Subject: Rotating demolition and sorting grab for our hire fleet

We hire out excavators of 12 to 18 t and want a rotating hydraulic demolition and sorting grab to go with them, 150 a year. It will strip buildings, sort rubble and load trucks, in dust and rain, with a different driver every week.

The blades must open to at least 1,700 mm between their edges and meet when closed. We need 57 kN at each blade when closed, and closing in 3.5 s or less. The heaviest load is a 2,000 kg concrete beam, up to 4 m long, carried with the blades under it. Drivers also lever with the closed grab, so allow for 57 kN on one blade alone, in the opening direction, even at the blade's end. It must turn both ways without end, with 3,700 N m and at 18 rpm. A failed hose must not drop the load.

Limits are 1,250 kg, 900 mm width across the blades, and 1,550 mm height when closed, measured from our bracket.

The machines supply 60 l/min at 320 bar for the jaws and 25 l/min at 250 bar for turning. Our hoses need two G1/2 ports for the jaws and two G3/4 ports for turning, to ISO 1179. Our bracket has a 232 mm spigot that needs a recess 6 mm deep. Ten M20 bolts lie on a 306 mm circle at 0, ±22, ±60, ±120, ±158 and 180 degrees, with two 20 mm dowels at ±90 degrees.

Our fitters must be able to change worn edges on site with hand tools. Hoses on the grab should be out of the rubble's way.

We want to pay no more than 18,000 euros each.

**Design reasoning**

**One cylinder for two jaws**

The opening and the closed height settle the jaw. I put the two pivots 690 mm apart. With the jaws open, each blade edge lies 623 mm outside its pivot and 538 mm below it, so the edges are 2 × (345 + 623) = 1,936 mm apart. A swing of 74 degrees brings them together on the centre line, 747 mm below the pivots. The blade edge is bevelled by 16 degrees, so the two edges meet flat.

The grip then asks for 57 kN × 0.747 m = 42.6 kN m at each jaw. Two cylinders, one from the frame to each jaw, would each need the full force. A single cylinder floating between levers on the two jaws pushes both with that same force, and saves a barrel, a rod and a set of seals. The price decides for the single cylinder.

The levers are 110 mm long, and the force and the closing time fix the bore from both sides. A 125 mm bore gives 393 kN and 57.8 kN at the blade, with nothing left for friction. A 150 mm bore needs 3.8 l for the 216 mm stroke, so 3.8 s at 60 l/min, which is too slow. A 135 mm bore pushes with 458 kN and closes in 3.1 s. Without friction it gives 458 × 0.110 / 0.747 = 67 kN. With a coefficient of 0.15 on the 60 mm pins, pivots and eyes take 4.4 kN m, which leaves about 61 kN before seal drag.

A floating cylinder doesn't decide which jaw moves first. Two sloping guide bars, from the right jaw's levers to eyes below the left jaw's pivot, tie the jaws together. Gear teeth at the jaw roots would do the same, but they would mesh in falling concrete. With 57 kN on one blade alone, half its moment crosses to the other jaw: 21.3 kN m / 0.104 m = 205 kN, or about 103 kN a bar. Round the 70 mm bush seat that is 103,000 / (2 × 17 × 30) = 101 MPa.

Closed, each jaw pushes its pivots outward with 458 + 67 = 525 kN, so 263 kN for each of the two side plates. Each jaw hangs on two short pins, each held in two ribs that straddle a side plate. One long pin per jaw would measure over 560 mm and be heavier to drive out. The bushes are bronze with graphite plugs, since hired tools miss their greasing; at the pivots they carry about 78 MPa.

A double pilot-operated check valve sits on the barrel and is joined to it by steel pipes, so a burst hose leaves the oil locked in. Its reliefs open at 360 bar, so blades that are forced open together give way at about 76 kN each plus friction. One blade alone gives way at about twice that, since the bars bring in the other jaw.

**A rotator that gives way**

A 57 kN load at the end of an 800 mm blade twists the grab with 57 × 0.4 = 23 kN m. A worm drive would lock and take that on its teeth. A vane motor driving directly turns back once the excavator's relief valves open, so I choose that. Two lobes between radii 106 and 126 mm, 38 mm high, sweep 1.1 l a turn. At 250 bar this makes 4,400 N m, or 3,700 after 15% friction. With 20% leakage, 25 l/min gives 18 rpm. Bringing the 4 m beam to that speed in 3 s takes 2,667 kg m² × 1.9 / 3 = 1,700 N m.

Jaws and frame use 1,065 mm of the closed height, which leaves 485 mm. Motor, oil swivel and bearings share one shaft and need 320 mm. The shaft's flange bolts to the frame with eight M20 screws. The jaws' oil passes through two swivel grooves and down the shaft, then through two short hoses inside the frame.

Levering tilts the bearings with 57 kN × 1.156 m = 66 kN m. Two taper roller bearings of 200 mm bore stand back to back, which spreads their load centres to about 0.12 m. Each then takes about 550 kN, against a static rating of 950.

A pressure plate closes the motor from above, with working oil behind it so that it follows the rotor when the cover springs. Over a 228 mm seal that is 1.02 MN, or 57 kN for each of the eighteen clamp screws. At the cover, levering tilts the stack with 57 kN × 1.341 m = 76 kN m, which adds about 60 kN to the worst one. M16 screws of class 12.9 can be preloaded to about 129 kN, which leaves little over the 117 kN. The grab hangs on these screws and tightening scatters by more than that, so they are M20, good for 129 × 245 / 157 = 201 kN. If a torque wrench leaves one at 1/1.6 of that, it still has 126 kN. That is only 8% over the 117, so they must be tightened by angle. Their 30 mm heads make the rotator 456 mm wide at the shaft's flange and guard ring, and 380 mm at the cover.

Hardening and grinding a cam track needs special equipment that 150 rings a year won't pay for at this price. The cam ring is therefore cut from 450 HB plate, and its track is milled and polished.

**Plates that take rubble**

At 300 jaws a year, laser-cut plate welded together needs no patterns and suits the price better than cast jaws. Each jaw has nine ribs, 20 mm thick, threaded on two cross tubes. Gaps between the ribs let fines fall out and keep the mass down. Ribs, side plates and blades are wear steel of 450 HB; bosses and caps are S355, and the frame's top plate is S690QL. The large tube, 95 × 20 mm, carries the cylinder's force from the lever ribs to the forks. I estimate 255 to 295 MPa there, and 425 with a piece at one end of the blade, so it is of 450 HB steel like the ribs. Harder steel doesn't make the welds on it last longer, so their fatigue life has to be worked out before release. Pin holes are bored after welding, because nine welded ribs won't stay in line.

The blade is a separate plate on twelve M20 bolts. Its top edge bears on a welded strip, so digging force doesn't shear the bolts.

The barrel is S355 tube, honed after welding. At its thinnest full ring under pressure, 11 mm round the gland, the reliefs' 360 bar gives 36 × 69 / 11 = 226 MPa, and S355 yields at 355. The rod is forged in one with its eye. Round rotator parts are turned, and the faces that the motor's oil leaks past are ground.

**Putting it together**

The rotator is built upward on its shaft: lower bearing, spacer, scalloped guard ring, bearing housing, upper bearing, ring nut, swivel housing, cam ring, rotor, plate and cover. The clamp screws then go in from below, through holes in the flange that the frame's top later covers. The rotator is screwed to the frame and the hoses' upper ends are fitted. Next the right jaw comes in with cylinder and bars already pinned to it, and the hoses are joined to the valve. The left jaw follows, then the blades. Shims on the main pins take up what welding leaves in the forks. Seven grease nipples serve the four main pins, the two cylinder eyes and the rotator.

**Against the brief**

- Opening: met, 1,936 mm between the edges. Over the bolt ends the open grab measures 1,990 mm.
- Blades meet: met. The piston still has 7 mm to the gland.
- Closed height and width: met, 1,385 and 800 mm.
- Mass: met, about 1,124 kg by my sum over the pieces. The first grab gets weighed.
- 57 kN at each closed blade: to be tested. The 61 kN is only 7% over, with friction assumed and seal drag still to come off. If it falls short, the bore must grow to 140 mm, which still closes in 3.3 s. Fully open, the lever arm is only 33 mm and the edge gets 28 kN before friction.
- 2,000 kg beam: met with the blades under it, where it asks 9.8 × 0.345 = 3.4 kN m of each jaw, and the cylinder gives 50. A smooth block of full opening width and that mass can slip. An embossed sign on each side plate and the drivers' instructions therefore forbid lifting heavy pieces without the blades under them.
- Closing time: met, 3.1 s.
- Endless turning: met. 18 rpm and 3,700 N m: to be tested. If the pressure plate's faces run half dry, I expect 3,100 to 3,500 N m. That would miss, so the oil must press on a smaller area behind the plate, to be worked out against leakage, which costs speed.
- 57 kN on one blade: to be tested. I estimate 200 to 400 MPa in the bearings' ring nut and 220 to 280 in the top plate. These two and the rotator's clamp screws are the first to watch. In S355 the top plate would yield at 345, and 345 / 280 leaves 1.2 where 1.5 is usual, so it is S690QL, which gives 690 / 280 = 2.5.
- Hose failure: met by the valve on the barrel.
- Supply, ports and bracket: met as given.
- Dust and rain: wiper, dirt seal and a weep hole under the bearings are in place; to be tested.
- Edges changed on site: met only while the nuts are whole, twelve of 30 mm on each blade. They stand on the blade's outer face and will wear, and a rounded nut takes no spanner. They need guard strips beside them, which aren't in the model yet.
- Hoses sheltered: met, they run inside the frame.
- Price: not costed. The single cylinder, welded plate and unground cam track serve it, but quotes must show whether it keeps to 18,000 euros.

One point is open with the buyer. The rotator's mounting screws are reached only through 36 mm holes in the belly plate, with cylinder and bars out. The buyer has yet to say whether his fitters can strip the grab that far to check them. If not, the screws must move out to the flange's rim, on a wider top plate.

The model that follows still has the full oil area behind the plate. The smaller one has to be settled before release, then tried on the first grab.

design.py (build123d, millimetres) builds the pieces and their assembly, and ends with product, the parts list, where each made piece names the folder of its shop programs. Its other words: bodies: what moves as one, the first standing still; joins: how the copies of a body hold; joints: a tree, each at 0 in the pose drawn; flexible: thin and springy; stops: copies that meet at the end of a range; loops: pins that close a linkage; followers: pushed along until they touch; springs: their two ends; cables: drawn only; order: each copy with the way it comes from, and how far; show: about six seconds of the product at work; stands: false if it is held, hung or bolted down; mounted: what a wall, door or bench holds; part_of: the larger machine; digs: goes into the ground; yearly: how many are made in a year; spec: the ratings, loads, sizes and flows of such a product; drives: what moves each axis; tools: tool points with their payload. Part 1 of 3:

FILE: design.py
"""Rotating demolition and sorting grab for excavators of 12 to 18 t, jaws open."""

import math
from collections import namedtuple

from build123d import *


# ---------------------------------------------------------------- threads
Thread = namedtuple("Thread", "d pitch core clear")  # major diameter, pitch, tap drill, clearance hole
M8, M10 = Thread(8, 1.25, 6.8, 9), Thread(10, 1.5, 8.5, 11)
M16, M20, M24, M24_FINE = Thread(16, 2, 14, 17.5), Thread(20, 2.5, 17.5, 22), Thread(24, 3, 21, 26), Thread(24, 1.5, 22.5, 26)
G18, G14 = Thread(9.728, 0.907, 8.8, 10), Thread(13.157, 1.337, 11.8, 14)  # ISO 228 pipe threads
G12, G34 = Thread(20.955, 1.814, 19, 22), Thread(26.441, 1.814, 24.5, 28)
LEAD = 1  # lead-in chamfer of bores, spigots and seats
EDGE_BREAK = 0.4  # the programs break the cut edges that lie open to the hand by this much; they are drawn square

# ---------------------------------------------------------------- axes
PIVOT_X = 345
SWING = 74  # from open to closed
CRANK = 110  # radius of the cylinder's and the guide bars' pins
LEVER_ANGLE, EYE_ANGLE = 162.4, -45  # the bars put both jaws level at both ends of the swing
BAR, TURN_BAR = 320, 250
SQUEEZE = 0.15  # of a polyurethane seal's section: these are drawn free


def polar(r, angle):
    return r * math.cos(math.radians(angle)), r * math.sin(math.radians(angle))


# ---------------------------------------------------------------- jaw: u outward and v upward from its pivot
LEVER, EYE = polar(CRANK, LEVER_ANGLE), polar(CRANK, EYE_ANGLE)
RIB_T = 20
LEVER_Y, FORK_Y, CHEEK_Y, OUTER_Y = 90, 180, 270, 337  # middles of the ribs
BIG_TUBE, BIG_TUBE_D, BIG_TUBE_WALL = (137, 77), 95, 20  # it carries the cylinder's force from the lever ribs to the forks, wall
SMALL_TUBE, SMALL_TUBE_D, SMALL_TUBE_WALL = (463, -3), 60, 5
TUBE_L, CAP_T, CAP_SPIGOT, CAP_PLAY, CAP_CHAMFER = 700, 12, 4, 1.6, 4
TUBE_PLAY, TUBE_HANG = 1.6, 0.7  # hot-finished tube is up to 1% over its size, EN 10297; the ribs hang on it while they are tacked
VENT_D, VENT_AT = 3, (TUBE_L + LEVER_Y) / 2
ROOT_R, LEVER_R, EYE_R, CHEEK_R = 68, 56, 58, 68
BACK, THROAT = (377, -120, 208), (378, -155, -105)  # centre and radius of the rib's outer and inner bend
HEEL, TOE = (230, -12), (556, -402, 26)  # where the eye's web runs out, and the round at the rib's tip
ACCESS_D = 90  # the bar pin goes in through the cheek here
STOP_U, STOP_V, STOP_T, STOP_H = -5, 178, 25, 80  # the stop plate's outer top corner, thickness, height
CHEEK_STEP = -45
RIB_SLOPE = 12  # of the rib's back
GUSSET_L, GUSSET_T, GUSSET_V = 80, 20, 140
WEB_L, WEB_T, WEB_DIP = 132, 8, 16
BLADE_U, BLADE_W, BLADE_H, BLADE_T = 623, 800, 255, 25
BLADE_V = -(BLADE_U * math.cos(math.radians(SWING)) + PIVOT_X) / math.sin(math.radians(SWING))  # the edges meet on the centre line
PIVOT_Z = -BLADE_V
BLADE_BEVEL = 90 - SWING
BLADE_TOP, BLADE_BACK = BLADE_V + BLADE_H, BLADE_U - BLADE_T
BOLT_ROWS, BOLT_COLUMNS = (50, 132), (45, 225, 304)  # under the blade's top, from its middle
CARRIER_H, CARRIER_T, CARRIER_RISE, CARRIER_BEVEL = 192, 25, 6, 35
CARRIER_TOP = BLADE_TOP + CARRIER_RISE
STRIP_L, STRIP_H, STRIP_T = 720, 40, 10
BLADE_BOLT_L = 80
RIB_GAP, OUTER_GAP = LEVER_Y - RIB_T, OUTER_Y - CHEEK_Y - RIB_T

# ---------------------------------------------------------------- pins, bushes and guide bars
PIN_D, PIN_PLAY, PIN_LEAD, PIN_PROUD = 60, 0.1, 3, 2
BUSH_D, BUSH_GRIP, BUSH_FLANGE_D, BUSH_FLANGE = 70, 0.06, 85, 5
PIVOT_BUSH_L, EYE_BUSH_L, BAR_BUSH_L = 25, 50, 14.5
SHIM_D, SHIM_T = 75, 2  # DIN 988, picked for each side of each fork once the welded jaw hangs on the frame
PIN_HEAD_D, PIN_HEAD_T, PIN_HEAD_AF, PIN_HEAD_ANGLE = 90, 12, 72, 18
PIN_NECK_D, PIN_THREAD_L, PIN_WASHER_T, PIN_NUT_H = 50, 37, 8, 24
KEY_D, KEY_L, KEY_R, KEY_PROUD = 8, 24, 38, 7  # two dowels under the head lock the pin to the cheek
KEY_SEAT_D, KEY_HOLE_D, KEY_DEEP = 7.97, 8.2, 8  # tight in the cheek and free in the head
PIN_R, PIN_NECK_R = (PIN_D - PIN_PLAY) / 2, (PIN_NECK_D - PIN_PLAY) / 2
PIN_SHOULDER = CHEEK_Y - FORK_Y + 0.3  # the nut draws it against the fork rib and leaves the cheek free
PIN_NECK_END = PIN_SHOULDER + RIB_T - 2
PIN_L = PIN_SHOULDER + RIB_T + PIN_THREAD_L
PIN_GREASE_Z = CHEEK_Y + RIB_T / 2 - (CHEEK_Y + FORK_Y) / 2
GREASE_D, NIPPLE_SEAT_D, NIPPLE_SINK, NIPPLE_TAP = 6, 20, 11, 8
PIN_GREASE_DEEP = PIN_HEAD_T + PIN_GREASE_Z + GREASE_D
COLLAR_D, COLLAR_L, COLLAR_SEAT, COLLAR_SINK_D, CROSS_SCREW_L = 96, 28, 37, 18, 80
COLLAR_Y = FORK_Y - RIB_T / 2 - COLLAR_L / 2
LEVER_SCREW_ANGLE, EYE_SCREW_ANGLE = 115, -70
PIN_END_Y = FORK_Y + RIB_T / 2 + PIN_PROUD
BAR_PIN_L = PIN_END_Y - (LEVER_Y - RIB_T / 2 - PIN_PROUD)
GUIDE_T, GUIDE_W, GUIDE_R, GUIDE_BLEND = 30, 56, 52, 80
GUIDE_Y = (LEVER_Y + FORK_Y - COLLAR_L) / 2
GUIDE_FROM, GUIDE_TO = (PIVOT_X + LEVER[0], LEVER[1]), (-PIVOT_X - EYE[0], EYE[1])
GUIDE_L = math.dist(GUIDE_FROM, GUIDE_TO)

# ---------------------------------------------------------------- frame: heights from the pivots
SIDE_T, SIDE_Y = 20, (FORK_Y + CHEEK_Y) / 2
INSIDE_W = 2 * SIDE_Y - SIDE_T
FRAME_TOP, TOP_L, TOP_T, TOP_STEP = 318, 440, 28, 12
TOP_HOLE_D, MOUNT_PCD, MOUNT_N, MOUNT_SCREW_L = 160, 270, 8, 60
LOCK_WASHER_T = 3.4
FRAME_END, SHOULDER_FOOT, LOBE_R = PIVOT_X + STOP_U - STOP_T, 190, 64
LOBE_NECK, NECK_R = 95, 25  # the lobe runs into the frame's end in a round, just under the stop plate
SHOULDER_T, SHOULDER_W, NOTCH_TOP, NOTCH_TOP_W, NOTCH_FOOT_W = 12, 450, 70, 260, 410
SHOULDER_L = math.hypot(FRAME_END - TOP_L / 2, FRAME_TOP - TOP_STEP - SHOULDER_FOOT)
SHOULDER_ANGLE = math.degrees(math.atan2(FRAME_TOP - TOP_STEP - SHOULDER_FOOT, FRAME_END - TOP_L / 2))
ARCH_Z, ARCH_X, ARCH_ANGLE, ARCH_FOOT_X = -100, 165, 30, 310
BELLY_T, BELLY_W, BELLY_R, BELLY_LIP = 8, 480, 32, 6
BELLY_FLAT = ARCH_X - (BELLY_R + BELLY_T) * math.tan(math.radians(ARCH_ANGLE / 2))  # from the middle to the bend
BELLY_LEG = (ARCH_FOOT_X - ARCH_X) / math.cos(math.radians(ARCH_ANGLE)) - (ARCH_X - BELLY_FLAT) + BELLY_LIP
DRAIN_D = 36  # drains, and the way of a 3/4 inch extension to the rotator's screws
STIFFENER_X, STIFFENER_T, STIFFENER_H, STIFFENER_MID = 200, 15, 80, 38
BOSS_D, BOSS_L, BOSS_PLAY = 100, 55, 0.4
PIN_WINDOW_D = 66  # in the rear side plate, for the rod's pin
SIGN_L, SIGN_H, SIGN_T, SIGN_V = 300, 120, 3, 150  # one on each side plate

# ---------------------------------------------------------------- cylinder: stations from the base eye's centre
BORE, BARREL_D, ROD_D = 135, 160, 80  # it pushes with 458 kN, for 57 kN at each blade after friction, and pulls with 297
RELIEF_BAR = 360  # a blade that is forced harder than this gives way
WELD_BEVEL, SPIGOT_SEAT_D, SPIGOT_SEAT_L = 11, 136, 10  # the base's spigot backs a weld through the whole wall, and the hone runs out over it
RETRACTED = 2 * (PIVOT_X + LEVER[0])
STROKE = 2 * (PIVOT_X + polar(CRANK, LEVER_ANGLE - SWING)[0]) - RETRACTED
CYL_EYE_D, CYL_EYE_L, CYL_EYE_SINK = 96, 145, 4  # with their bushes the eyes float 2.5 a side between the welded ribs
BASE_FROM, BASE_TIP_D, BASE_SHOULDER, BASE_D, BASE_NECK, BASE_FACE = 28, 104, 44, 134, 79, 93
BARREL_FROM, BARREL_TO = 88, 417
BASE_PORT, BASE_PORT_H, ROD_PORT, ROD_PORT_H = 59, 65, 364, 78  # station, and height of the spot face
PORT_SEAT, PORT_D, OIL_D, BLEED_TAP, BLEED_PLUG_L = 30, 29.8, 11, 11, 8
PORT_HEAD, PIPE_H, PIPE_D, PIPE_WALL, PIPE_SOCKET = 15, 92, 16, 2.5, 5
ROD_PIPE_H, PIPE_BEND_R, PIPE_BEND, PIPE_LEAD = 112, 32, 25, 35  # the rod's pipe rises, so that a torch gets round its port
PISTON_AT, PISTON_L, PISTON_PLAY = 95, 44, 0.4
PISTON_SOCKET, PISTON_PCD, PISTON_SCREW_N, PISTON_SCREW_L, PISTON_SINK, PISTON_TAP = 18, 46, 4, 40, 16.5, 34  # M16, preloaded to 480 kN in all
PISTON_GUIDES, PISTON_GUIDE_W, GUIDE_RING_T = (4, 26), 10, 1.5
PISTON_SEAL_AT, PISTON_SEAL_W, PISTON_SEAL_D = 17, 6, 120
ROD_FROM = PISTON_AT + PISTON_L - PISTON_SOCKET
ROD_COLLAR_AT, ROD_COLLAR_D, ROD_BLEND = 427, 88, 3  # from here to its eye the rod stays as forged
ROD_ORING_AT, ROD_ORING_W, ROD_ORING_D, BACK_UP_T = 34, 4, 84.8, 1.5  # in the piston's socket, between two back-up rings
GLAND_AT, GLAND_L, GLAND_NOSE_D, GLAND_NOSE, GLAND_FLANGE, GLAND_FLANGE_D = 362, 61, 122, 9, 6, 154  # the piston stays clear of it while the blades are pressed together
GLAND_SEAT_D, GLAND_SEAT_AT, GLAND_SEAT_LEAD = 138, 352, 5.5  # wider than the free piston seal, which so passes the rod's port untouched
GLAND_THREAD, GLAND_THREAD_L, GLAND_BORE = Thread(142, 2, 140, 144), 24, 80.4
GLAND_ORING_AT, ORING_W, GLAND_ORING_D = 13, 5, 131.6  # its back-up ring lies behind it
ROD_GUIDE_AT, ROD_GUIDE_W, ROD_SEALS_AT, ROD_SEAL_W, ROD_SEAL_D, ROD_SEAL_H = 4, 15, (21, 38), 11, 95, 10
WIPER_AT, WIPER_W, WIPER_D, WIPER_MOUTH_D, WIPER_H, WIPER_GRIP = 54, 5, 88, 85.5, 8, 0.3  # housing ISO 6195 A: the lip stands out of the gland
GLAND_LOCK = 404  # station of the locking screw
SPANNER_D, SPANNER_DEEP, SPANNER_R = 10, 9, 59  # holes for a pin spanner
PAD_AT, PAD_L, PAD_W, PAD_TOP, PAD_RAIL, PAD_HOLLOW = 200, 80, 56, 106, 4, 5
PAD_FOOT = math.sqrt((BARREL_D / 2) ** 2 - (PAD_W / 2 - PAD_RAIL) ** 2)
VALVE_W, VALVE_H, VALVE_PORT, VALVE_SCREWS, VALVE_SCREW_L, VALVE_SINK = 60, 44, 13, (60, 36), 45, 9
CARTRIDGE_AF, CARTRIDGE_L, CARTRIDGE_Y, CARTRIDGE_Z = 22, 26, 15, 27  # the valve's two reliefs
BASE_PIPE_L = PAD_AT - PAD_L / 2 - BASE_PORT - PORT_SEAT / 2 + 2 * PIPE_SOCKET
ROD_PIPE_L = ROD_PORT - PAD_AT - PAD_L / 2 - PORT_SEAT / 2 + 2 * PIPE_SOCKET
HOSE_D, HOSE_BORE, FERRULE_D, FERRULE_L, SWIVEL_NUT_H, ELBOW_R = 22, 12, 28, 34, 20, 22  # DN12
ADAPTER_HEX, ADAPTER_STUD, HOSE_BEND, HOSE_REACH = 12, 14, 100, 200  # the loop reaches so far to the left of the middle
LONG_ADAPTER_HEX = 36  # brings the hose's nut down out of the top plate, to where a spanner gets at it

# ---------------------------------------------------------------- rotator: heights from the frame's top, angles from the port side
PORT_SIDE = -73  # where the ports face
FLANGE_D, FLANGE_TOP, PILOT_H = 456, 32, 3
RING_TOP, RING_TOP_D, RING_PCD, RING_N, RING_SCREW_SEAT, RING_SCREW_L = 132, 444, 408, 8, 108, 100
RING_TURN = PORT_SIDE + 90
SCALLOP, SCALLOP_AXIS, SCALLOP_BLEND = [(236, -8), (209, 55), (195, 115)], 345, 10  # an arc over the ring's foot, turned about an upright axis
HOUSING_D, HOUSING_TOP = 372, 218
COVER_D, COVER_SEAM, SEAM_GAP, ROTATOR_H, JOINT_CHAMFER, COVER_CHAMFER = 380, 245, 0.5, 320, 2, 3
RECESS_D, RECESS_DEEP = 232, 6
HEAD_PCD, HEAD_TAP = 306, 26  # the head bracket's bolts, M20
HEAD_ANGLES = (0, 22, 60, 120, 158, 180, -158, -120, -60, -22)
DOWEL_ANGLES, HEAD_DOWEL_D, HEAD_DOWEL_DEEP = (90, -90), 20, 12
TURN_PORT_ANGLE, TURN_PORT_Z, TURN_PORT_SEAT, TURN_PORT_FACE = 36.5, 294, 44, 184  # ISO 1179 G3/4
JAW_PORT_ANGLE, JAW_PORT_Z, JAW_PORT_SEAT, JAW_PORT_FACE = 18, 188, 37, 181  # ISO 1179 G1/2
PORT_TAP, PLUG_T, PLUG_SLOT = 17, 5, 6
GREASE_ANGLE, GREASE_Z = 90, 152
CAM_BAND, COVER_BAND, BAND_W, BAND_DEEP = 223, 262, 4, 2  # grooves round the cam ring and the cover
SPIGOT_H, SPIGOT_PLAY, RING_THROAT_D = 3, 0.15, 373  # the scalloped ring guards the bearings and carries no load
DECK = FLANGE_TOP + SPIGOT_H
BEARING_D, BEARING_OD, BEARING_B, CUP_W, BEARING_GAP = 200, 280, 51, 39, 10  # two taper roller bearings 32940, ISO 355, back to back
RACEWAY_D, BEARING_ANGLE, BEARING_CORNER, INNER_SHOULDER_D, OUTER_SHOULDER_D, HUB_FILLET = 250, 14.75, 3, 216, 258, 2.5
BEARING_MID = DECK + BEARING_B + BEARING_GAP / 2
BEARING_TOP, BEARING_FOOT = BEARING_MID + BEARING_GAP / 2 + BEARING_B, DECK + BEARING_B - CUP_W
HUB_THREAD, HUB_RELIEF_D, HUB_RELIEF_W = Thread(BEARING_D, 3, 197, 202), 195, 6
RETAINER_D, RETAINER_T, RETAINER_N, RETAINER_SCREW_L, RETAINER_PINS_R = 250, 16, 4, 20, 114  # a ring nut, locked by set screws
HOUSING_FOOT, COLLAR_SEAT_D, COLLAR_SEAT_TOP, BEARING_COLLAR_H, BEARING_COLLAR_PLAY = 130, 296, 146, 7, 0.05  # the two housings part inside the scalloped ring
DIRT_SEAL_Z, DIRT_SEAL_D, WEEP_D, WEEP_Z, WEEP_ANGLE = 123, 366.4, 6, 41, 202.5
HOUSING_ROOM_D, SWIVEL_FOOT, SWIVEL_D, SWIVEL_PLAY = 256, 164, 90, 0.5  # 57 kN across the blades move the shaft 0.2 in the swivel
SWIVEL_GROOVES, SWIVEL_GROOVE_W, SWIVEL_GROOVE_D = (201, 181), 8, 114
SWIVEL_SEALS, SWIVEL_SEAL_W, SWIVEL_SEAL_D = (211, 191, 171), 4.15, 101
CHANNEL_D, SHAFT_PORT_Y, SHAFT_WAY_D, SHAFT_WAY_Y = 12, 35, 20, 20
SQUARE, SQUARE_R, SQUARE_PLAY, SHAFT_TOP = 66, 11, 0.3, 254  # the rotor floats on it
CLAMP_R, CLAMP_SCREW_L, CLAMP_SEAT, CLAMP_TAP, CLAMP_ACCESS_D = 165, 240, 62, 28, 31  # M20: the grab hangs on them
CLAMP_ANGLES = tuple(side * a for side in (1, -1) for a in (8, 48, 68, 82, 98, 112, 130, 148, 169))
DOWEL_D, DOWEL_L, DOWEL_DEEP = 12, 80, 13
MOTOR_H, PLATE_T, PLATE_D, PLATE_PLAY = 38, 20, 362, 0.2  # the pressure plate and the cam ring's top lie in the cover's skirt
PLATE_Z, COVER_FLOOR, COVER_FOOT = HOUSING_TOP + MOTOR_H, HOUSING_TOP + MOTOR_H + PLATE_T, COVER_SEAM + SEAM_GAP
CAM_MINOR, CAM_MAJOR, CAM_BLEND, RAMP = 106, 126, 50, 38  # two lobes, 1.1 l a turn
SIDE_PLAY, SLOT_PLAY, ROTOR_PLAY = 0.03, 0.05, 0.6  # oil leaks through the first two, so those faces are ground
VANE_N, VANE_T, VANE_L, VANE_POCKET_D, VANE_POCKET, VANE_POCKET_R = 8, 16, 40, 12, 26, 0.5
VANE_TIP_R, VANE_EDGE_R, VANE_GROOVE_R, VANE_GROOVE, VANE_HOLE_D, VANE_HOLES = 100, 1, 6, 2.8, 6, 26
VANE_PITCH = 360 / VANE_N
VANE_END_PLAY = 0.02  # the vanes are ground so much lower than the rotor, and slide while the pressure plate bears on it
SLOT_ROOT, SPRING_SEAT, SPRING_D, SPRING_WIRE, SPRING_COILS, SPRING_FREE = 58, 56, 11, 1.2, 22, 70  # 14 to 35 N, and 585 MPa at most in the wire
GALLERY_R, GALLERY_W, GALLERY_DEEP, WINDOW_HALF, WINDOW_R, DROP_D = 135, 8, 8, 17, 104, 7.8
RAMPS = 45, 225  # the middles of the two ramps that one gallery feeds
FACE_SEAL_D, FACE_SEAL_DEEP = 294, 3.1  # the O-ring lies against the groove's outer wall
PLATE_SEAL_D, PLATE_ROOM_D, PLATE_ROOM_DEEP, PLATE_HOLE_D = 228, 210, 1, 6  # the oil behind the plate bends it after the rotor, while cover and housing spring apart
PORT_SEAL_D, PORT_SEAL_DEEP = 15, 1.9
FEED_D, FEED_R, FEED_TAP, FEED_VALVE_L = 14, 56, 8, 7.2  # a check valve from each turning port feeds the room behind the plate
VANES = [(a, CAM_MAJOR if abs(math.cos(math.radians(a))) > 0.5 else CAM_MINOR) for a in (VANE_PITCH * (k + 0.5) for k in range(VANE_N))]

LOW, HIGH = (Align.CENTER, Align.CENTER, Align.MIN), (Align.CENTER, Align.CENTER, Align.MAX)


# ================================================================ sketch and hole helpers
def outline(*rounds):
    """A face bounded by lines that are tangent to the rounds (x, y, radius), taken anticlockwise. A negative radius is hollow, none is a corner."""
    rounds = [(Vector(x, y), r[0] if r else 0) for x, y, *r in rounds]
    normals = []
    for (a, ra), (b, rb) in zip(rounds, rounds[1:] + rounds[:1]):
        normals.append((b - a).normalized().rotate(Axis.Z, -math.degrees(math.acos((ra - rb) / (b - a).length))))
    with BuildSketch() as sketch:
        with BuildLine():
            for k, (centre, r) in enumerate(rounds):
                before, after, (following, rf) = normals[k - 1], normals[k], rounds[(k + 1) % len(rounds)]
                if r:
                    TangentArc(centre + before * r, centre + after * r, tangent=before.rotate(Axis.Z, 90))
                Line(centre + after * r, following + after * rf)
        make_face()
    return sketch.sketch


def half_section(*points):
    """The half section (radius, height) of a turned piece."""
    with BuildSketch(Plane.XZ) as sketch:
        with BuildLine():
            Polyline(*points, close=True)
        make_face()
    return sketch.sketch


def drilled(*steps):
    """Sinks a stepped hole at the present locations. Each step is (diameter, depth); the last ends in the drill's point."""
    points, top = [(0, 0)], 0
    for d, depth in steps:
        points += [(d / 2, -top), (d / 2, -depth)]
        top = depth
    points.append((0, -top - 0.3 * steps[-1][0]))
    add(Solid.revolve(Face(Wire.make_polygon([(r, 0, z) for r, z in points])), 360, Axis.Z), mode=Mode.SUBTRACT)


def tapped(thread, depth):
    """The steps of a blind tapped hole."""
    return (thread.d, depth), (thread.core, depth + 3 * thread.pitch)


def reamed(d, depth):
    """The steps of a blind dowel hole."""
    return (d, depth), (d - (0.5 if d > 13 else 0.3), depth + 0.5)


def groove(d0, d1, z, width):
    """Cuts a ring groove between two diameters, from z upward."""
    revolve(half_section((d0 / 2, z), (d1 / 2, z), (d1 / 2, z + width), (d0 / 2, z + width)), axis=Axis.Z, mode=Mode.SUBTRACT)


def radial(r, angle, z):
    """A place on a round face, looking outward."""
    return Rot(0, 0, angle) * Pos(r, 0, z) * Rot(0, 90, 0)


def underside(z=0):
    return Pos(0, 0, z) * Rot(180, 0, 0)


def circle_of(r, angles):
    return [polar(r, a) for a in angles]


def evenly(n, start=0):
    return [start + 360 * k / n for k in range(n)]


def rims(part, d):
    """The circular edges of that diameter."""
    return part.edges().filter_by(GeomType.CIRCLE).filter_by(lambda e: abs(e.radius - d / 2) < 1e-4 and e.is_closed)


def ring(bore, d, length):
    with BuildPart() as part:
        Cylinder(d / 2, length, align=LOW)
        Hole(bore / 2)
    return part.part


# ================================================================ frame
BOSS_HOLES = [((x, 0), BOSS_D + BOSS_PLAY) for x in (PIVOT_X, -PIVOT_X)]
PIN_WINDOWS = [((-GUIDE_FROM[0], GUIDE_FROM[1]), PIN_WINDOW_D)]


def side_plate(windows=()):
    foot = ARCH_Z - (ARCH_FOOT_X - ARCH_X) * math.tan(math.radians(ARCH_ANGLE))
    half = [(BELLY_FLAT, ARCH_Z - BELLY_R - BELLY_T, -BELLY_R - BELLY_T), (ARCH_FOOT_X, foot), (PIVOT_X, 0, LOBE_R),
            (FRAME_END + NECK_R, LOBE_NECK, -NECK_R), (FRAME_END, SHOULDER_FOOT), (TOP_L / 2, FRAME_TOP - TOP_STEP)]
    with BuildPart() as part:
        extrude(outline(*half, *[(-x, *rest) for x, *rest in half[::-1]]), amount=SIDE_T)
        for centre, d in (*BOSS_HOLES, *windows):
            with Locations(centre):
                Hole(d / 2)
    return part.part


def make_front_side_plate():
    return side_plate()


def make_rear_side_plate():
    return side_plate(PIN_WINDOWS)


def make_top_plate():
    with BuildPart() as part:
        Box(TOP_L, INSIDE_W, TOP_T, align=LOW)
        Hole(TOP_HOLE_D / 2)
        chamfer(rims(part, TOP_HOLE_D).sort_by(Axis.Z)[-1], LEAD)
        with PolarLocations(MOUNT_PCD / 2, MOUNT_N):
            Hole(M20.clear / 2)
    return part.part


def notched(width, height, left):
    """A plate whose lower edge has the arch of the frame's end opening; left is what stays above it."""
    half = [(NOTCH_TOP_W / 2, -left), (NOTCH_FOOT_W / 2, -height), (width / 2, -height), (width / 2, 0)]
    return outline(*half, *[(-x, y) for x, y in half[::-1]])


def make_shoulder_plate():
    with BuildPart() as part:
        extrude(notched(SHOULDER_W, SHOULDER_L, NOTCH_TOP), amount=SHOULDER_T)
    return part.part


def make_stiffener():
    with BuildPart() as part:
        extrude(notched(INSIDE_W, STIFFENER_H, STIFFENER_MID), amount=STIFFENER_T)
    return part.part


def make_belly_plate():
    def skin(r):
        """One face of the right half, from the bend's start over its middle and end to the lip."""
        points = [Vector(BELLY_FLAT, -BELLY_R) + Vector(*polar(r, 90 - a)) for a in (0, ARCH_ANGLE / 2, ARCH_ANGLE)]
        return *points, points[-1] + Vector(*polar(BELLY_LEG, -ARCH_ANGLE))

    with BuildPart() as part:
        with BuildSketch(Plane.XZ):
            with BuildLine():
                for r in (BELLY_R, BELLY_R + BELLY_T):
                    start, middle, end, lip = skin(r)
                    Line((0, start.Y), start)
                    ThreePointArc(start, middle, end)
                    Line(end, lip)
                Line(skin(BELLY_R)[-1], skin(BELLY_R + BELLY_T)[-1])
                mirror(about=Plane.YZ)
            make_face()
        extrude(amount=BELLY_W / 2, both=True)
        with PolarLocations(MOUNT_PCD / 2, MOUNT_N):
            Hole(DRAIN_D / 2)
    return part.part


def make_pivot_boss():
    with BuildPart() as part:
        Cylinder(BOSS_D / 2, BOSS_L, align=LOW)
        Hole(BUSH_D / 2)  # H7, bored in line after welding
        chamfer(rims(part, BOSS_D) + rims(part, BUSH_D), LEAD)
    return part.part


# ================================================================ jaw
TUBE_HOLES = [((u, v - TUBE_HANG), d + TUBE_PLAY) for (u, v), d in ((BIG_TUBE, BIG_TUBE_D), (SMALL_TUBE, SMALL_TUBE_D))]


def rib(root, bores=(), windows=()):
    """A rib: root is its outline from the back round to the throat; bores, which are chamfered, and windows are (centre, diameter)."""
    seat = BLADE_BACK - CARRIER_T
    foot = CARRIER_TOP - CARRIER_H + CARRIER_T * math.tan(math.radians(CARRIER_BEVEL))
    with BuildPart() as part:
        extrude(outline((BLADE_BACK, CARRIER_TOP), (BLADE_BACK, BLADE_TOP + STRIP_H), BACK, *root, THROAT, TOE, (seat, foot), (seat, CARRIER_TOP)), amount=RIB_T)
        for centre, d in (*TUBE_HOLES, *windows, *bores):
            with Locations(centre):
                Hole(d / 2)
        for d in {d for _, d in bores}:
            chamfer(rims(part, d), LEAD)
    return part.part


STOP_SEAT = (STOP_U, STOP_V), (STOP_U, STOP_V - STOP_H)
LEVER_BORES = (LEVER, PIN_D), (EYE, PIN_D)
FORK_BORES = *LEVER_BORES, ((0, 0), PIN_NECK_D)
CHEEK_BORES, CHEEK_WINDOWS = [((0, 0), PIN_D)], [(EYE, ACCESS_D)]
KEYS = circle_of(KEY_R, evenly(2, 90))  # as seen from the pin
CHEEK_KEYS = circle_of(KEY_R, evenly(2, 90 + PIN_HEAD_ANGLE))


def make_plain_rib():
    return rib([(*BIG_TUBE, ROOT_R)])


def make_lever_rib():
    return rib([(*BIG_TUBE, ROOT_R), (*LEVER, LEVER_R), (*EYE, EYE_R), HEEL], LEVER_BORES)


def make_fork_rib():
    return rib([*STOP_SEAT, (*LEVER, LEVER_R), (*EYE, EYE_R), HEEL], FORK_BORES)


def make_cheek_rib():
    return rib([*STOP_SEAT, (CHEEK_STEP, STOP_V - STOP_H), (0, 0, CHEEK_R), (*EYE, EYE_R), HEEL], CHEEK_BORES, [*CHEEK_WINDOWS, *[(centre, KEY_SEAT_D) for centre in CHEEK_KEYS]])


def cross_tube(d, wall):
    with BuildPart() as part:
        Cylinder(d / 2, TUBE_L, align=LOW)
        Hole(d / 2 - wall)
        with Locations(radial(d / 2, -90, VENT_AT)):  # lets the air out while the caps are welded on
            drilled((VENT_D, wall + 1))
    return part.part


def make_big_tube():
    return cross_tube(BIG_TUBE_D, BIG_TUBE_WALL)


def make_small_tube():
    return cross_tube(SMALL_TUBE_D, SMALL_TUBE_WALL)


def cap_spigot(d, wall):
    return d - 2 * wall - CAP_PLAY


def tube_cap(d, wall):
    with BuildPart() as part:
        Cylinder(d / 2, CAP_T, align=LOW)
        chamfer(part.edges().sort_by(Axis.Z)[-1], CAP_CHAMFER)
        Cylinder(cap_spigot(d, wall) / 2, CAP_SPIGOT, align=HIGH)
        chamfer(part.edges().sort_by(Axis.Z)[0], LEAD)
    return part.part


def make_big_cap():
    return tube_cap(BIG_TUBE_D, BIG_TUBE_WALL)


def make_small_cap():
    return tube_cap(SMALL_TUBE_D, SMALL_TUBE_WALL)


def web(gap):
    half = gap / 2
    with BuildPart() as part:
        with BuildSketch():
            with BuildLine():
                Polyline((WEB_L, half), (0, half), (0, -half), (WEB_L, -half), (WEB_L, 3 - half))
                ThreePointArc((WEB_L, 3 - half), (WEB_L - WEB_DIP, 0), (WEB_L, half - 3))
                Line((WEB_L, half - 3), (WEB_L, half))
            make_face()
        extrude(amount=WEB_T)
    return part.part


def make_wide_web():
    return web(RIB_GAP)


def make_narrow_web():
    return web(OUTER_GAP)


def make_stop_plate():
    with BuildPart() as part:
        Box(CHEEK_Y - FORK_Y, STOP_H, STOP_T, align=(Align.CENTER, Align.MAX, Align.MIN))
    return part.part


def make_stop_gusset():
    with BuildPart() as part:
        Box(GUSSET_L, RIB_GAP, GUSSET_T, align=(Align.MIN, Align.CENTER, Align.MIN))
    return part.part


def bolt_holes(top):
    return [(side * y, -top - row) for side in (-1, 1) for y in BOLT_COLUMNS for row in BOLT_ROWS]


def bevelled_plate(height, thick, bevel, top):
    """A plate as wide as the jaw, hanging from y = 0, its outer face on top; top is how far the blade begins under its edge."""
    with BuildPart() as part:
        with BuildSketch(Plane.YZ):
            Polygon((0, 0), (0, thick), (-height, thick), (thick * math.tan(math.radians(bevel)) - height, 0), align=None)
        extrude(amount=BLADE_W / 2, both=True)
        with Locations(*bolt_holes(top)):
            Hole(M20.clear / 2)
    return part.part


def make_blade_carrier():
    return bevelled_plate(CARRIER_H, CARRIER_T, CARRIER_BEVEL, CARRIER_RISE)


def make_blade():  # 450 HB is the hardest plate that the shop cuts
    return bevelled_plate(BLADE_H, BLADE_T, BLADE_BEVEL, 0)


def make_backing_strip():  # the blade's top edge bears on it, which takes the digging force off the bolts
    with BuildPart() as part:
        Box(STRIP_L, STRIP_H, STRIP_T, align=(Align.CENTER, Align.MIN, Align.MIN))
    return part.part


def make_pin_collar():
    with BuildPart() as part:
        Cylinder(COLLAR_D / 2, COLLAR_L, align=LOW)
        Hole(PIN_D / 2)
        chamfer(rims(part, COLLAR_D) + rims(part, PIN_D), LEAD)
        with Locations(radial(COLLAR_D / 2, 0, COLLAR_L / 2)):
            drilled((COLLAR_SINK_D, COLLAR_D / 2 - COLLAR_SEAT), (M10.clear, COLLAR_D / 2), (M10.d, COLLAR_D + 1))
    return part.part


# ================================================================ pins and guide bars
def pin_end(r, z, way):
    """The two points of a 20 degree lead-in on a pin's end."""
    return [(r - PIN_LEAD / 3, z), (r, z + way * PIN_LEAD)][::way]


MAIN_PIN = [(PIN_HEAD_D / 2 - 2, -PIN_HEAD_T), (PIN_HEAD_D / 2, 2 - PIN_HEAD_T), (PIN_HEAD_D / 2, 0), (PIN_R, 0),
            *pin_end(PIN_R, PIN_SHOULDER, -1), (PIN_NECK_R, PIN_SHOULDER), *pin_end(PIN_NECK_R, PIN_NECK_END, -1),
            (M24.d / 2, PIN_NECK_END), (M24.d / 2, PIN_L - 2), (M24.d / 2 - 2, PIN_L)]


def make_main_pin():
    with BuildPart() as part:
        revolve(half_section((0, -PIN_HEAD_T), *MAIN_PIN, (0, PIN_L)), axis=Axis.Z)
        with GridLocations(PIN_HEAD_AF + PIN_HEAD_D, 0, 2, 1):
            Box(PIN_HEAD_D, PIN_HEAD_D, PIN_HEAD_T, align=HIGH, mode=Mode.SUBTRACT)
        with Locations(underside(-PIN_HEAD_T)):  # sunk nipple, and the grease's way to the room between the bushes
            drilled((NIPPLE_SEAT_D, NIPPLE_SINK), (G18.d, NIPPLE_SINK + NIPPLE_TAP), (G18.core, PIN_GREASE_DEEP))
        with Locations(radial(PIN_D / 2, 90, PIN_GREASE_Z)):
            drilled((GREASE_D, PIN_D / 2))
        with Locations(*KEYS):
            drilled((KEY_HOLE_D, KEY_DEEP))
    return part.part


def link_pin(length, holes):
    with BuildPart() as part:
        revolve(half_section((0, 0), *pin_end(PIN_R, 0, 1), *pin_end(PIN_R, length, -1), (0, length)), axis=Axis.Z)
        with Locations(*[radial(0, 0, z) for z in holes]):
            Hole(M10.clear / 2)
    return part.part


CYLINDER_PIN_HOLES, BAR_PIN_HOLES = (PIN_END_Y - COLLAR_Y, PIN_END_Y + COLLAR_Y), (PIN_END_Y - COLLAR_Y,)


def make_cylinder_pin():  # hardened through, to 45 HRC: the cylinder bends it with up to 790 MPa
    return link_pin(2 * PIN_END_Y, CYLINDER_PIN_HOLES)


def make_bar_pin():
    return link_pin(BAR_PIN_L, BAR_PIN_HOLES)


def make_guide_bar():
    with BuildPart() as part:
        with BuildSketch() as sketch:
            Rectangle(GUIDE_L, GUIDE_W, align=(Align.MIN, Align.CENTER))
            with Locations((0, 0), (GUIDE_L, 0)):
                Circle(GUIDE_R)
            fillet(sketch.vertices().filter_by(lambda v: abs(abs(v.Y) - GUIDE_W / 2) < 1e-4), GUIDE_BLEND)
        extrude(amount=GUIDE_T)
        with Locations((0, 0), (GUIDE_L, 0)):
            Hole(BUSH_D / 2)  # H7
        chamfer(rims(part, BUSH_D), LEAD)
    return part.part


# ================================================================ cylinder: its axis is z, and +x is up
def make_cylinder_eye():
    with BuildPart() as part:
        Cylinder(CYL_EYE_D / 2, CYL_EYE_L, align=LOW)
        Hole(BUSH_D / 2)  # H7, bored after welding
        chamfer(rims(part, CYL_EYE_D) + rims(part, BUSH_D), LEAD)
        with Locations(radial(CYL_EYE_D / 2, 90, CYL_EYE_L / 2)):
            drilled((NIPPLE_SEAT_D, CYL_EYE_SINK), (G18.d, CYL_EYE_D / 2))
    return part.part


BASE_SPIGOT_R = SPIGOT_SEAT_D / 2 - 0.15
BASE = [(r, s - BASE_FROM) for r, s in (
    (BASE_TIP_D / 2, BASE_FROM), (BASE_D / 2, BASE_SHOULDER), (BASE_D / 2, BASE_NECK), (BARREL_D / 2, BARREL_FROM - 3), (BARREL_D / 2, BARREL_FROM),
    (BASE_SPIGOT_R, BARREL_FROM), (BASE_SPIGOT_R, BASE_FACE - LEAD), (BASE_SPIGOT_R - LEAD, BASE_FACE))]
BASE_L, BASE_WAY, BASE_CROSS = BASE_FACE - BASE_FROM, BASE_FACE - BASE_PORT, BASE_D / 2 - 2


def make_cylinder_base():
    with BuildPart() as part:
        revolve(half_section((0, 0), *BASE, (0, BASE_L)), axis=Axis.Z)
        with Locations((0, 0, -BASE_FROM)):  # the eye lies in this saddle and is welded all round
            Cylinder(CYL_EYE_D / 2, BARREL_D, rotation=(90, 0, 0), mode=Mode.SUBTRACT)
        with Locations((0, 0, BASE_L)):
            drilled((PIPE_D, BASE_WAY))
        with Locations(radial(BASE_D / 2, 0, BASE_PORT - BASE_FROM)):
            drilled((PORT_SEAT, BASE_D / 2 - BASE_PORT_H), (OIL_D, BASE_CROSS))
    return part.part


BARREL_L, RELIEF_W = BARREL_TO - BARREL_FROM, 4
BARREL_RELIEF, BARREL_RELIEF_D, GLAND_RELIEF_D = BARREL_L - GLAND_THREAD_L - RELIEF_W, GLAND_THREAD.d + 0.6, GLAND_THREAD.d - 3
HONED_TO = GLAND_SEAT_AT - BARREL_FROM
BARREL_SEAT = [(SPIGOT_SEAT_D / 2, 0), (SPIGOT_SEAT_D / 2, SPIGOT_SEAT_L - 2), (BORE / 2, SPIGOT_SEAT_L)]
BARREL_LEAD = [(BORE / 2, HONED_TO), (GLAND_SEAT_D / 2, HONED_TO + GLAND_SEAT_LEAD), (GLAND_SEAT_D / 2, BARREL_RELIEF - 4), (GLAND_THREAD.core / 2, BARREL_RELIEF)]  # leads the seals in
BARREL_BEVEL = [(BARREL_D / 2, WELD_BEVEL), (BARREL_D / 2 - WELD_BEVEL, 0)]  # for the weld to the base


def make_barrel():  # honed after welding
    with BuildPart() as part:
        revolve(half_section(*BARREL_SEAT, *BARREL_LEAD, (GLAND_THREAD.d / 2, BARREL_RELIEF), (GLAND_THREAD.d / 2, BARREL_L), (BARREL_D / 2, BARREL_L), *BARREL_BEVEL), axis=Axis.Z)
        groove(BORE, BARREL_RELIEF_D, BARREL_RELIEF, RELIEF_W)
        with Locations(radial(BARREL_D / 2, 0, ROD_PORT - BARREL_FROM)):
            drilled((PORT_SEAT, BARREL_D / 2 - ROD_PORT_H), (OIL_D, BARREL_D / 4))
        with Locations(radial(BARREL_D / 2, 90, GLAND_LOCK - BARREL_FROM)):
            drilled((M8.d, BARREL_D / 4))
    return part.part


PORT_CROSS = PORT_SEAT / 2 - 2


def port_boss(rise):
    """A welded elbow: the pipe enters from +x, so far above its foot, and a plug on top bleeds the cylinder."""
    length = rise + PORT_HEAD
    with BuildPart() as part:
        Cylinder(PORT_D / 2, length, align=LOW)
        chamfer(rims(part, PORT_D), LEAD)
        with Locations((0, 0, length)):
            drilled((G14.d, BLEED_TAP), (G14.core, length + 1))
        with Locations(radial(PORT_SEAT / 2, 0, rise)):
            drilled((PIPE_D, PIPE_SOCKET), (OIL_D, PORT_CROSS))
    return part.part


def make_base_port():
    return port_boss(PIPE_H - BASE_PORT_H)


def make_rod_port():
    return port_boss(ROD_PIPE_H - ROD_PORT_H)


def make_base_pipe():
    return ring(PIPE_D - 2 * PIPE_WALL, PIPE_D, BASE_PIPE_L)


PIPE_COS, PIPE_SIN = polar(1, PIPE_BEND)
PIPE_SLOPE_L = (ROD_PIPE_H - PIPE_H - 2 * PIPE_BEND_R * (1 - PIPE_COS)) / PIPE_SIN
PIPE_TAIL = ROD_PIPE_L - PIPE_LEAD - 2 * PIPE_BEND_R * PIPE_SIN - PIPE_SLOPE_L * PIPE_COS


def make_rod_pipe():
    with BuildPart() as part:
        with BuildLine(Plane.XZ) as path:
            lead = Line((0, 0), (0, PIPE_LEAD))
            rise = JernArc(lead @ 1, lead % 1, PIPE_BEND_R, -PIPE_BEND)
            slope = Line(rise @ 1, rise @ 1 + rise % 1 * PIPE_SLOPE_L)
            level = JernArc(slope @ 1, slope % 1, PIPE_BEND_R, PIPE_BEND)
            Line(level @ 1, level @ 1 + level % 1 * PIPE_TAIL)
        with BuildSketch():
            Circle(PIPE_D / 2)
            Circle(PIPE_D / 2 - PIPE_WALL, mode=Mode.SUBTRACT)
        sweep(path=path.line)
    return part.part


PAD_H, PAD_TAP, PAD_WAY = PAD_TOP - PAD_FOOT, 14, PAD_TOP - PIPE_H + 2


def make_valve_pad():  # its top is faced after welding
    with BuildPart() as part:
        Box(PAD_L, PAD_W, PAD_H, align=LOW)
        Box(PAD_L, PAD_W - 2 * PAD_RAIL, PAD_HOLLOW, align=LOW, mode=Mode.SUBTRACT)  # it stands on the barrel on two rails
        with Locations((0, 0, PAD_H)):
            with GridLocations(*VALVE_SCREWS, 2, 2):
                drilled(*tapped(M8, PAD_TAP))
            with GridLocations(2 * VALVE_PORT, 0, 2, 1):
                drilled((OIL_D, PAD_WAY))
        with Locations(*[radial(PAD_L / 2, a, PIPE_H - PAD_FOOT) for a in (0, 180)]):
            drilled((PIPE_D, PIPE_SOCKET), (OIL_D, PAD_L / 2 - VALVE_PORT))
    return part.part


ROD_L, ROD_R, ROD_COLLAR = RETRACTED - ROD_FROM, (ROD_D - 0.05) / 2, ROD_COLLAR_AT - ROD_FROM
ROD = [(ROD_R - 1.5, 0), (ROD_R, 4.5), (ROD_R, ROD_COLLAR), (ROD_COLLAR_D / 2, ROD_COLLAR + 2)]
PISTON_SCREWS, COUNTERBORE_M16 = circle_of(PISTON_PCD / 2, evenly(PISTON_SCREW_N, 45)), 26


def make_piston_rod():  # forged in one with its eye
    with BuildPart() as part:
        revolve(half_section((0, 0), *ROD, (ROD_COLLAR_D / 2, ROD_L), (0, ROD_L)), axis=Axis.Z)
        with Locations((0, 0, ROD_L)):
            Cylinder(CYL_EYE_D / 2, CYL_EYE_L, rotation=(90, 0, 0))
        fillet(part.edges().filter_by(GeomType.BSPLINE), ROD_BLEND)
        with Locations(Pos(0, 0, ROD_L) * Rot(90, 0, 0)):
            Hole(BUSH_D / 2)  # H7
        chamfer(rims(part, BUSH_D), LEAD)
        with Locations(radial(CYL_EYE_D / 2, 0, ROD_L)):
            drilled((NIPPLE_SEAT_D, CYL_EYE_SINK), (G18.d, CYL_EYE_D / 2))
        with Locations(underside()), Locations(*PISTON_SCREWS):
            drilled(*tapped(M16, PISTON_TAP))
    return part.part


PISTON_D, PISTON_FLOOR = BORE - PISTON_PLAY, PISTON_L - PISTON_SOCKET
PISTON_GROOVES = *[(BORE - 2 * GUIDE_RING_T, z, PISTON_GUIDE_W) for z in PISTON_GUIDES], (PISTON_SEAL_D, PISTON_SEAL_AT, PISTON_SEAL_W)
SOCKET_GROOVE = ROD_ORING_D, ROD_ORING_AT - BACK_UP_T, ROD_ORING_W + 2 * BACK_UP_T


def make_piston():
    with BuildPart() as part:
        Cylinder(PISTON_D / 2, PISTON_L, align=LOW)
        with Locations((0, 0, PISTON_L)):
            Cylinder(ROD_D / 2, PISTON_SOCKET, align=HIGH, mode=Mode.SUBTRACT)
        chamfer(rims(part, PISTON_D) + [rims(part, ROD_D).sort_by(Axis.Z)[-1]], LEAD)
        for d, z, width in PISTON_GROOVES:
            groove(d, BORE, z, width)
        groove(ROD_D - 1, *SOCKET_GROOVE)
        with Locations(underside()), Locations(*PISTON_SCREWS):
            CounterBoreHole(M16.clear / 2, COUNTERBORE_M16 / 2, PISTON_SINK)
    return part.part


GLAND_SHOULDER, GLAND_R = GLAND_L - GLAND_FLANGE, GLAND_SEAT_D / 2 - 0.05
GLAND = [(GLAND_NOSE_D / 2 - LEAD, 0), (GLAND_NOSE_D / 2, LEAD), (GLAND_NOSE_D / 2, GLAND_NOSE), (GLAND_R - LEAD, GLAND_NOSE), (GLAND_R, GLAND_NOSE + LEAD),
         (GLAND_R, GLAND_SHOULDER - GLAND_THREAD_L + 1), (GLAND_THREAD.d / 2 - 1.5, GLAND_SHOULDER - GLAND_THREAD_L + 1), (GLAND_THREAD.d / 2, GLAND_SHOULDER - GLAND_THREAD_L + 2.5),
         (GLAND_THREAD.d / 2, GLAND_SHOULDER), (GLAND_FLANGE_D / 2, GLAND_SHOULDER), (GLAND_FLANGE_D / 2, GLAND_L - LEAD), (GLAND_FLANGE_D / 2 - LEAD, GLAND_L)]
GLAND_GROOVES = (ROD_D + 2 * GUIDE_RING_T, ROD_GUIDE_AT, ROD_GUIDE_W), *[(ROD_SEAL_D, z, ROD_SEAL_W) for z in ROD_SEALS_AT], (WIPER_D, WIPER_AT, WIPER_W)


def make_gland():
    with BuildPart() as part:
        revolve(half_section((0, 0), *GLAND, (0, GLAND_L)), axis=Axis.Z)
        Hole(GLAND_BORE / 2)
        chamfer(rims(part, GLAND_BORE).sort_by(Axis.Z)[0], LEAD)
        groove(GLAND_ORING_D, GLAND_SEAT_D, GLAND_ORING_AT, ORING_W + BACK_UP_T)
        groove(GLAND_RELIEF_D, BARREL_D, GLAND_SHOULDER - RELIEF_W, RELIEF_W)
        for d, z, width in (*GLAND_GROOVES, (WIPER_MOUTH_D, WIPER_AT, WIPER_H)):
            groove(ROD_D, d, z, width)
        with Locations((0, 0, GLAND_L)), PolarLocations(SPANNER_R, 4):
            drilled((SPANNER_D, SPANNER_DEEP))
    return part.part


# ================================================================ rotator
PILOT_R, SPIGOT_R, SWIVEL_R, HUB_R = (TOP_HOLE_D - SPIGOT_PLAY) / 2, (RING_THROAT_D - SPIGOT_PLAY) / 2, (SWIVEL_D - SWIVEL_PLAY) / 2, BEARING_D / 2
HUB_TOP, SQUARE_FOOT = BEARING_TOP + RETAINER_T, HOUSING_TOP - 0.5
FLANGE = [(PILOT_R - LEAD, -PILOT_H), (PILOT_R, LEAD - PILOT_H), (PILOT_R, 0), (FLANGE_D / 2 - LEAD, 0), (FLANGE_D / 2, LEAD),
          (FLANGE_D / 2, FLANGE_TOP - LEAD), (FLANGE_D / 2 - LEAD, FLANGE_TOP), (SPIGOT_R, FLANGE_TOP), (SPIGOT_R, DECK - LEAD / 2), (SPIGOT_R - LEAD / 2, DECK)]
HUB = [(HUB_R, DECK), (HUB_R, HUB_TOP - 2), (HUB_R - 2, HUB_TOP)]
STUB = [(SWIVEL_R, HUB_TOP), (SWIVEL_R, SQUARE_FOOT - 4), (SWIVEL_R - 1.5, SQUARE_FOOT)]
CLAMP_HOLES = circle_of(CLAMP_R, CLAMP_ANGLES)
CLAMP_ACCESS = circle_of(CLAMP_R, [PORT_SIDE + a for a in CLAMP_ANGLES])

def shaft_way(side, groove_z):
    """Start, direction and length of the bore from a hose's port up to its cross hole."""
    start, end = Vector(0, side * SHAFT_PORT_Y, PORT_TAP - PILOT_H), Vector(0, side * SHAFT_WAY_Y, groove_z + 3)
    return start, (end - start).normalized(), (end - start).length


def make_rotator_shaft():  # a forging; its flange is the base ring, and its hub carries both bearings
    with BuildPart() as part:
        revolve(half_section((0, -PILOT_H), *FLANGE, *HUB, *STUB, (0, SQUARE_FOOT)), axis=Axis.Z)
        fillet(rims(part, BEARING_D).sort_by(Axis.Z)[0], HUB_FILLET)
        groove(HUB_RELIEF_D, BEARING_D + 1, BEARING_TOP - HUB_RELIEF_W, HUB_RELIEF_W)
        with BuildSketch(Plane.XY.offset(SQUARE_FOOT)):  # the rotor's drive
            RectangleRounded(SQUARE - SQUARE_PLAY, SQUARE - SQUARE_PLAY, SQUARE_R - SQUARE_PLAY / 2, rotation=RING_TURN)
        extrude(amount=SHAFT_TOP - SQUARE_FOOT)
        chamfer(part.edges().group_by(Axis.Z)[-1], LEAD)
        with Locations((0, 0, DECK)):
            with PolarLocations(MOUNT_PCD / 2, MOUNT_N):
                Hole(M20.d / 2)
            with PolarLocations(RING_PCD / 2, RING_N, RING_TURN):
                Hole(M16.d / 2)
            with Locations(*CLAMP_ACCESS):  # the clamp screws go in through these, and the frame's top shuts them
                Hole(CLAMP_ACCESS_D / 2)
        for side, z in zip((1, -1), SWIVEL_GROOVES):  # the jaws' two oil ways, ISO 1179 G3/4
            with Locations(Pos(0, side * SHAFT_PORT_Y) * underside(-PILOT_H)):
                drilled(*tapped(G34, PORT_TAP))
            start, way, length = shaft_way(side, z)
            with Locations(Plane(start, z_dir=-way)):
                drilled((SHAFT_WAY_D, length))
            with Locations(radial(SWIVEL_D / 2, side * 90, z)):
                drilled((OIL_D, SWIVEL_D / 2 - SHAFT_WAY_Y))
                Cone(OIL_D / 2, OIL_D / 2 + LEAD, LEAD, align=HIGH, mode=Mode.SUBTRACT)  # the seals pass over this edge
    return part.part


RING_H = RING_TOP - FLANGE_TOP
RING_BORE = [(RING_THROAT_D / 2 + LEAD / 2, 0), (RING_THROAT_D / 2, LEAD / 2), (RING_THROAT_D / 2, RING_H - 2), (RING_THROAT_D / 2 + 0.7, RING_H)]


def ring_outside(above=0):
    """The scalloped ring's cast outside, run on by so much above."""
    lean = (FLANGE_D - RING_TOP_D) / 2 / RING_H
    with BuildPart() as part:
        Cone(FLANGE_D / 2, RING_TOP_D / 2 - lean * above, RING_H + above, align=LOW)
        with BuildSketch(Plane.XZ):
            with BuildLine():
                arc = ThreePointArc(*[(SCALLOP_AXIS - r, z) for r, z in SCALLOP])
                Polyline(arc @ 1, (0, SCALLOP[-1][1]), (0, SCALLOP[0][1]), arc @ 0)
            make_face()
        scallop = revolve(axis=Axis.Z, mode=Mode.PRIVATE)
        with PolarLocations(SCALLOP_AXIS, RING_N, 180 / RING_N):
            add(scallop, mode=Mode.SUBTRACT)
        fillet(part.edges().filter_by(GeomType.BSPLINE).filter_by(lambda e: e.bounding_box().size.Z > 1), SCALLOP_BLEND)
    return part.part


def make_scalloped_ring():
    with BuildPart() as part:
        add(ring_outside())
        chamfer(rims(part, FLANGE_D), LEAD)
        revolve(half_section((0, 0), *RING_BORE, (0, RING_H)), axis=Axis.Z, mode=Mode.SUBTRACT)
        with Locations((0, 0, RING_H)), PolarLocations(RING_PCD / 2, RING_N):
            CounterBoreHole(M16.clear / 2, COUNTERBORE_M16 / 2, RING_TOP - RING_SCREW_SEAT)
        with Locations(radial(FLANGE_D / 2, WEEP_ANGLE, WEEP_Z - FLANGE_TOP)):  # lets old grease and leaked oil out of the bearings' room
            drilled((WEEP_D, FLANGE_D / 4))
    return part.part


SPACER_BORE = BEARING_D + 0.2


def make_bearing_spacer():  # lies between the inner rings, and is ground so that the nut preloads the bearings
    with BuildPart() as part:
        Cylinder(INNER_SHOULDER_D / 2, BEARING_GAP, align=LOW)
        Hole(SPACER_BORE / 2)
        chamfer(part.edges().filter_by(GeomType.CIRCLE), LEAD / 2)
    return part.part


def make_bearing_retainer():  # the ring nut on the shaft's hub, by which the grab hangs
    with BuildPart() as part:
        Cylinder(RETAINER_D / 2, RETAINER_T, align=LOW)
        Hole(HUB_THREAD.d / 2)
        chamfer(rims(part, RETAINER_D), LEAD)
        with Locations((0, 0, RETAINER_T)), PolarLocations(RETAINER_PINS_R, RETAINER_N, 180 / RETAINER_N):
            drilled((SPANNER_D, SPANNER_DEEP))
        with Locations(*[radial(RETAINER_D / 2, a, RETAINER_T / 2) for a in evenly(RETAINER_N)]):
            drilled((M8.d, RETAINER_D / 4))
    return part.part


BEARING_HOUSING_H, COLLAR_R = HOUSING_FOOT + BEARING_COLLAR_H - BEARING_FOOT, (COLLAR_SEAT_D - BEARING_COLLAR_PLAY) / 2
RIB_FROM, RIB_TO, SPLIT = CUP_W, CUP_W + BEARING_GAP, HOUSING_FOOT - BEARING_FOOT
BEARING_HOUSING = [(HOUSING_D / 2 - LEAD, 0), (HOUSING_D / 2, LEAD), (HOUSING_D / 2, SPLIT - LEAD / 2), (HOUSING_D / 2 - LEAD / 2, SPLIT),
                   (COLLAR_R, SPLIT), (COLLAR_R, BEARING_HOUSING_H - LEAD), (COLLAR_R - LEAD, BEARING_HOUSING_H)]


def make_bearing_housing():  # both outer rings stand against its rib
    with BuildPart() as part:
        revolve(half_section((0, 0), *BEARING_HOUSING, (0, BEARING_HOUSING_H)), axis=Axis.Z)
        Hole(OUTER_SHOULDER_D / 2)
        groove(BEARING_D, BEARING_OD, 0, RIB_FROM)  # M7
        groove(BEARING_D, BEARING_OD, RIB_TO, BEARING_HOUSING_H)
        chamfer(rims(part, BEARING_OD).sort_by(Axis.Z)[::3], LEAD)
        groove(DIRT_SEAL_D, HOUSING_D + 1, DIRT_SEAL_Z - ORING_W / 2 - BEARING_FOOT, ORING_W)
        with Locations(underside()), Locations(*CLAMP_HOLES):
            CounterBoreHole(M20.clear / 2, CLAMP_ACCESS_D / 2, CLAMP_SEAT - BEARING_FOOT)
    return part.part


HOUSING_H = HOUSING_TOP - HOUSING_FOOT
HOUSING_INSIDE = [(r, z - HOUSING_FOOT) for r, z in (
    (COLLAR_SEAT_D / 2 + LEAD, HOUSING_FOOT), (COLLAR_SEAT_D / 2, HOUSING_FOOT + LEAD), (COLLAR_SEAT_D / 2, COLLAR_SEAT_TOP), (HOUSING_ROOM_D / 2, COLLAR_SEAT_TOP),
    (HOUSING_ROOM_D / 2, SWIVEL_FOOT - LEAD), (HOUSING_ROOM_D / 2 - LEAD, SWIVEL_FOOT), (SWIVEL_D / 2 + LEAD, SWIVEL_FOOT), (SWIVEL_D / 2, SWIVEL_FOOT + LEAD),
    (SWIVEL_D / 2, HOUSING_TOP - LEAD / 2), (SWIVEL_D / 2 + LEAD / 2, HOUSING_TOP))]
JAW_PORT_SINK, GREASE_SINK, GREASE_DEEP = HOUSING_D / 2 - JAW_PORT_FACE, NIPPLE_SINK + 1, (HOUSING_D - HOUSING_ROOM_D) / 2 + 0.5


def jaw_channel(side, groove_z):
    """Start, direction and length of the bore from a jaw port to its swivel groove."""
    start = Vector(*polar(JAW_PORT_FACE - 10, side * JAW_PORT_ANGLE), JAW_PORT_Z - HOUSING_FOOT)
    end = Vector(*polar(SWIVEL_GROOVE_D / 2 - 3, side * JAW_PORT_ANGLE), groove_z - HOUSING_FOOT)
    return start, (end - start).normalized(), (end - start).length
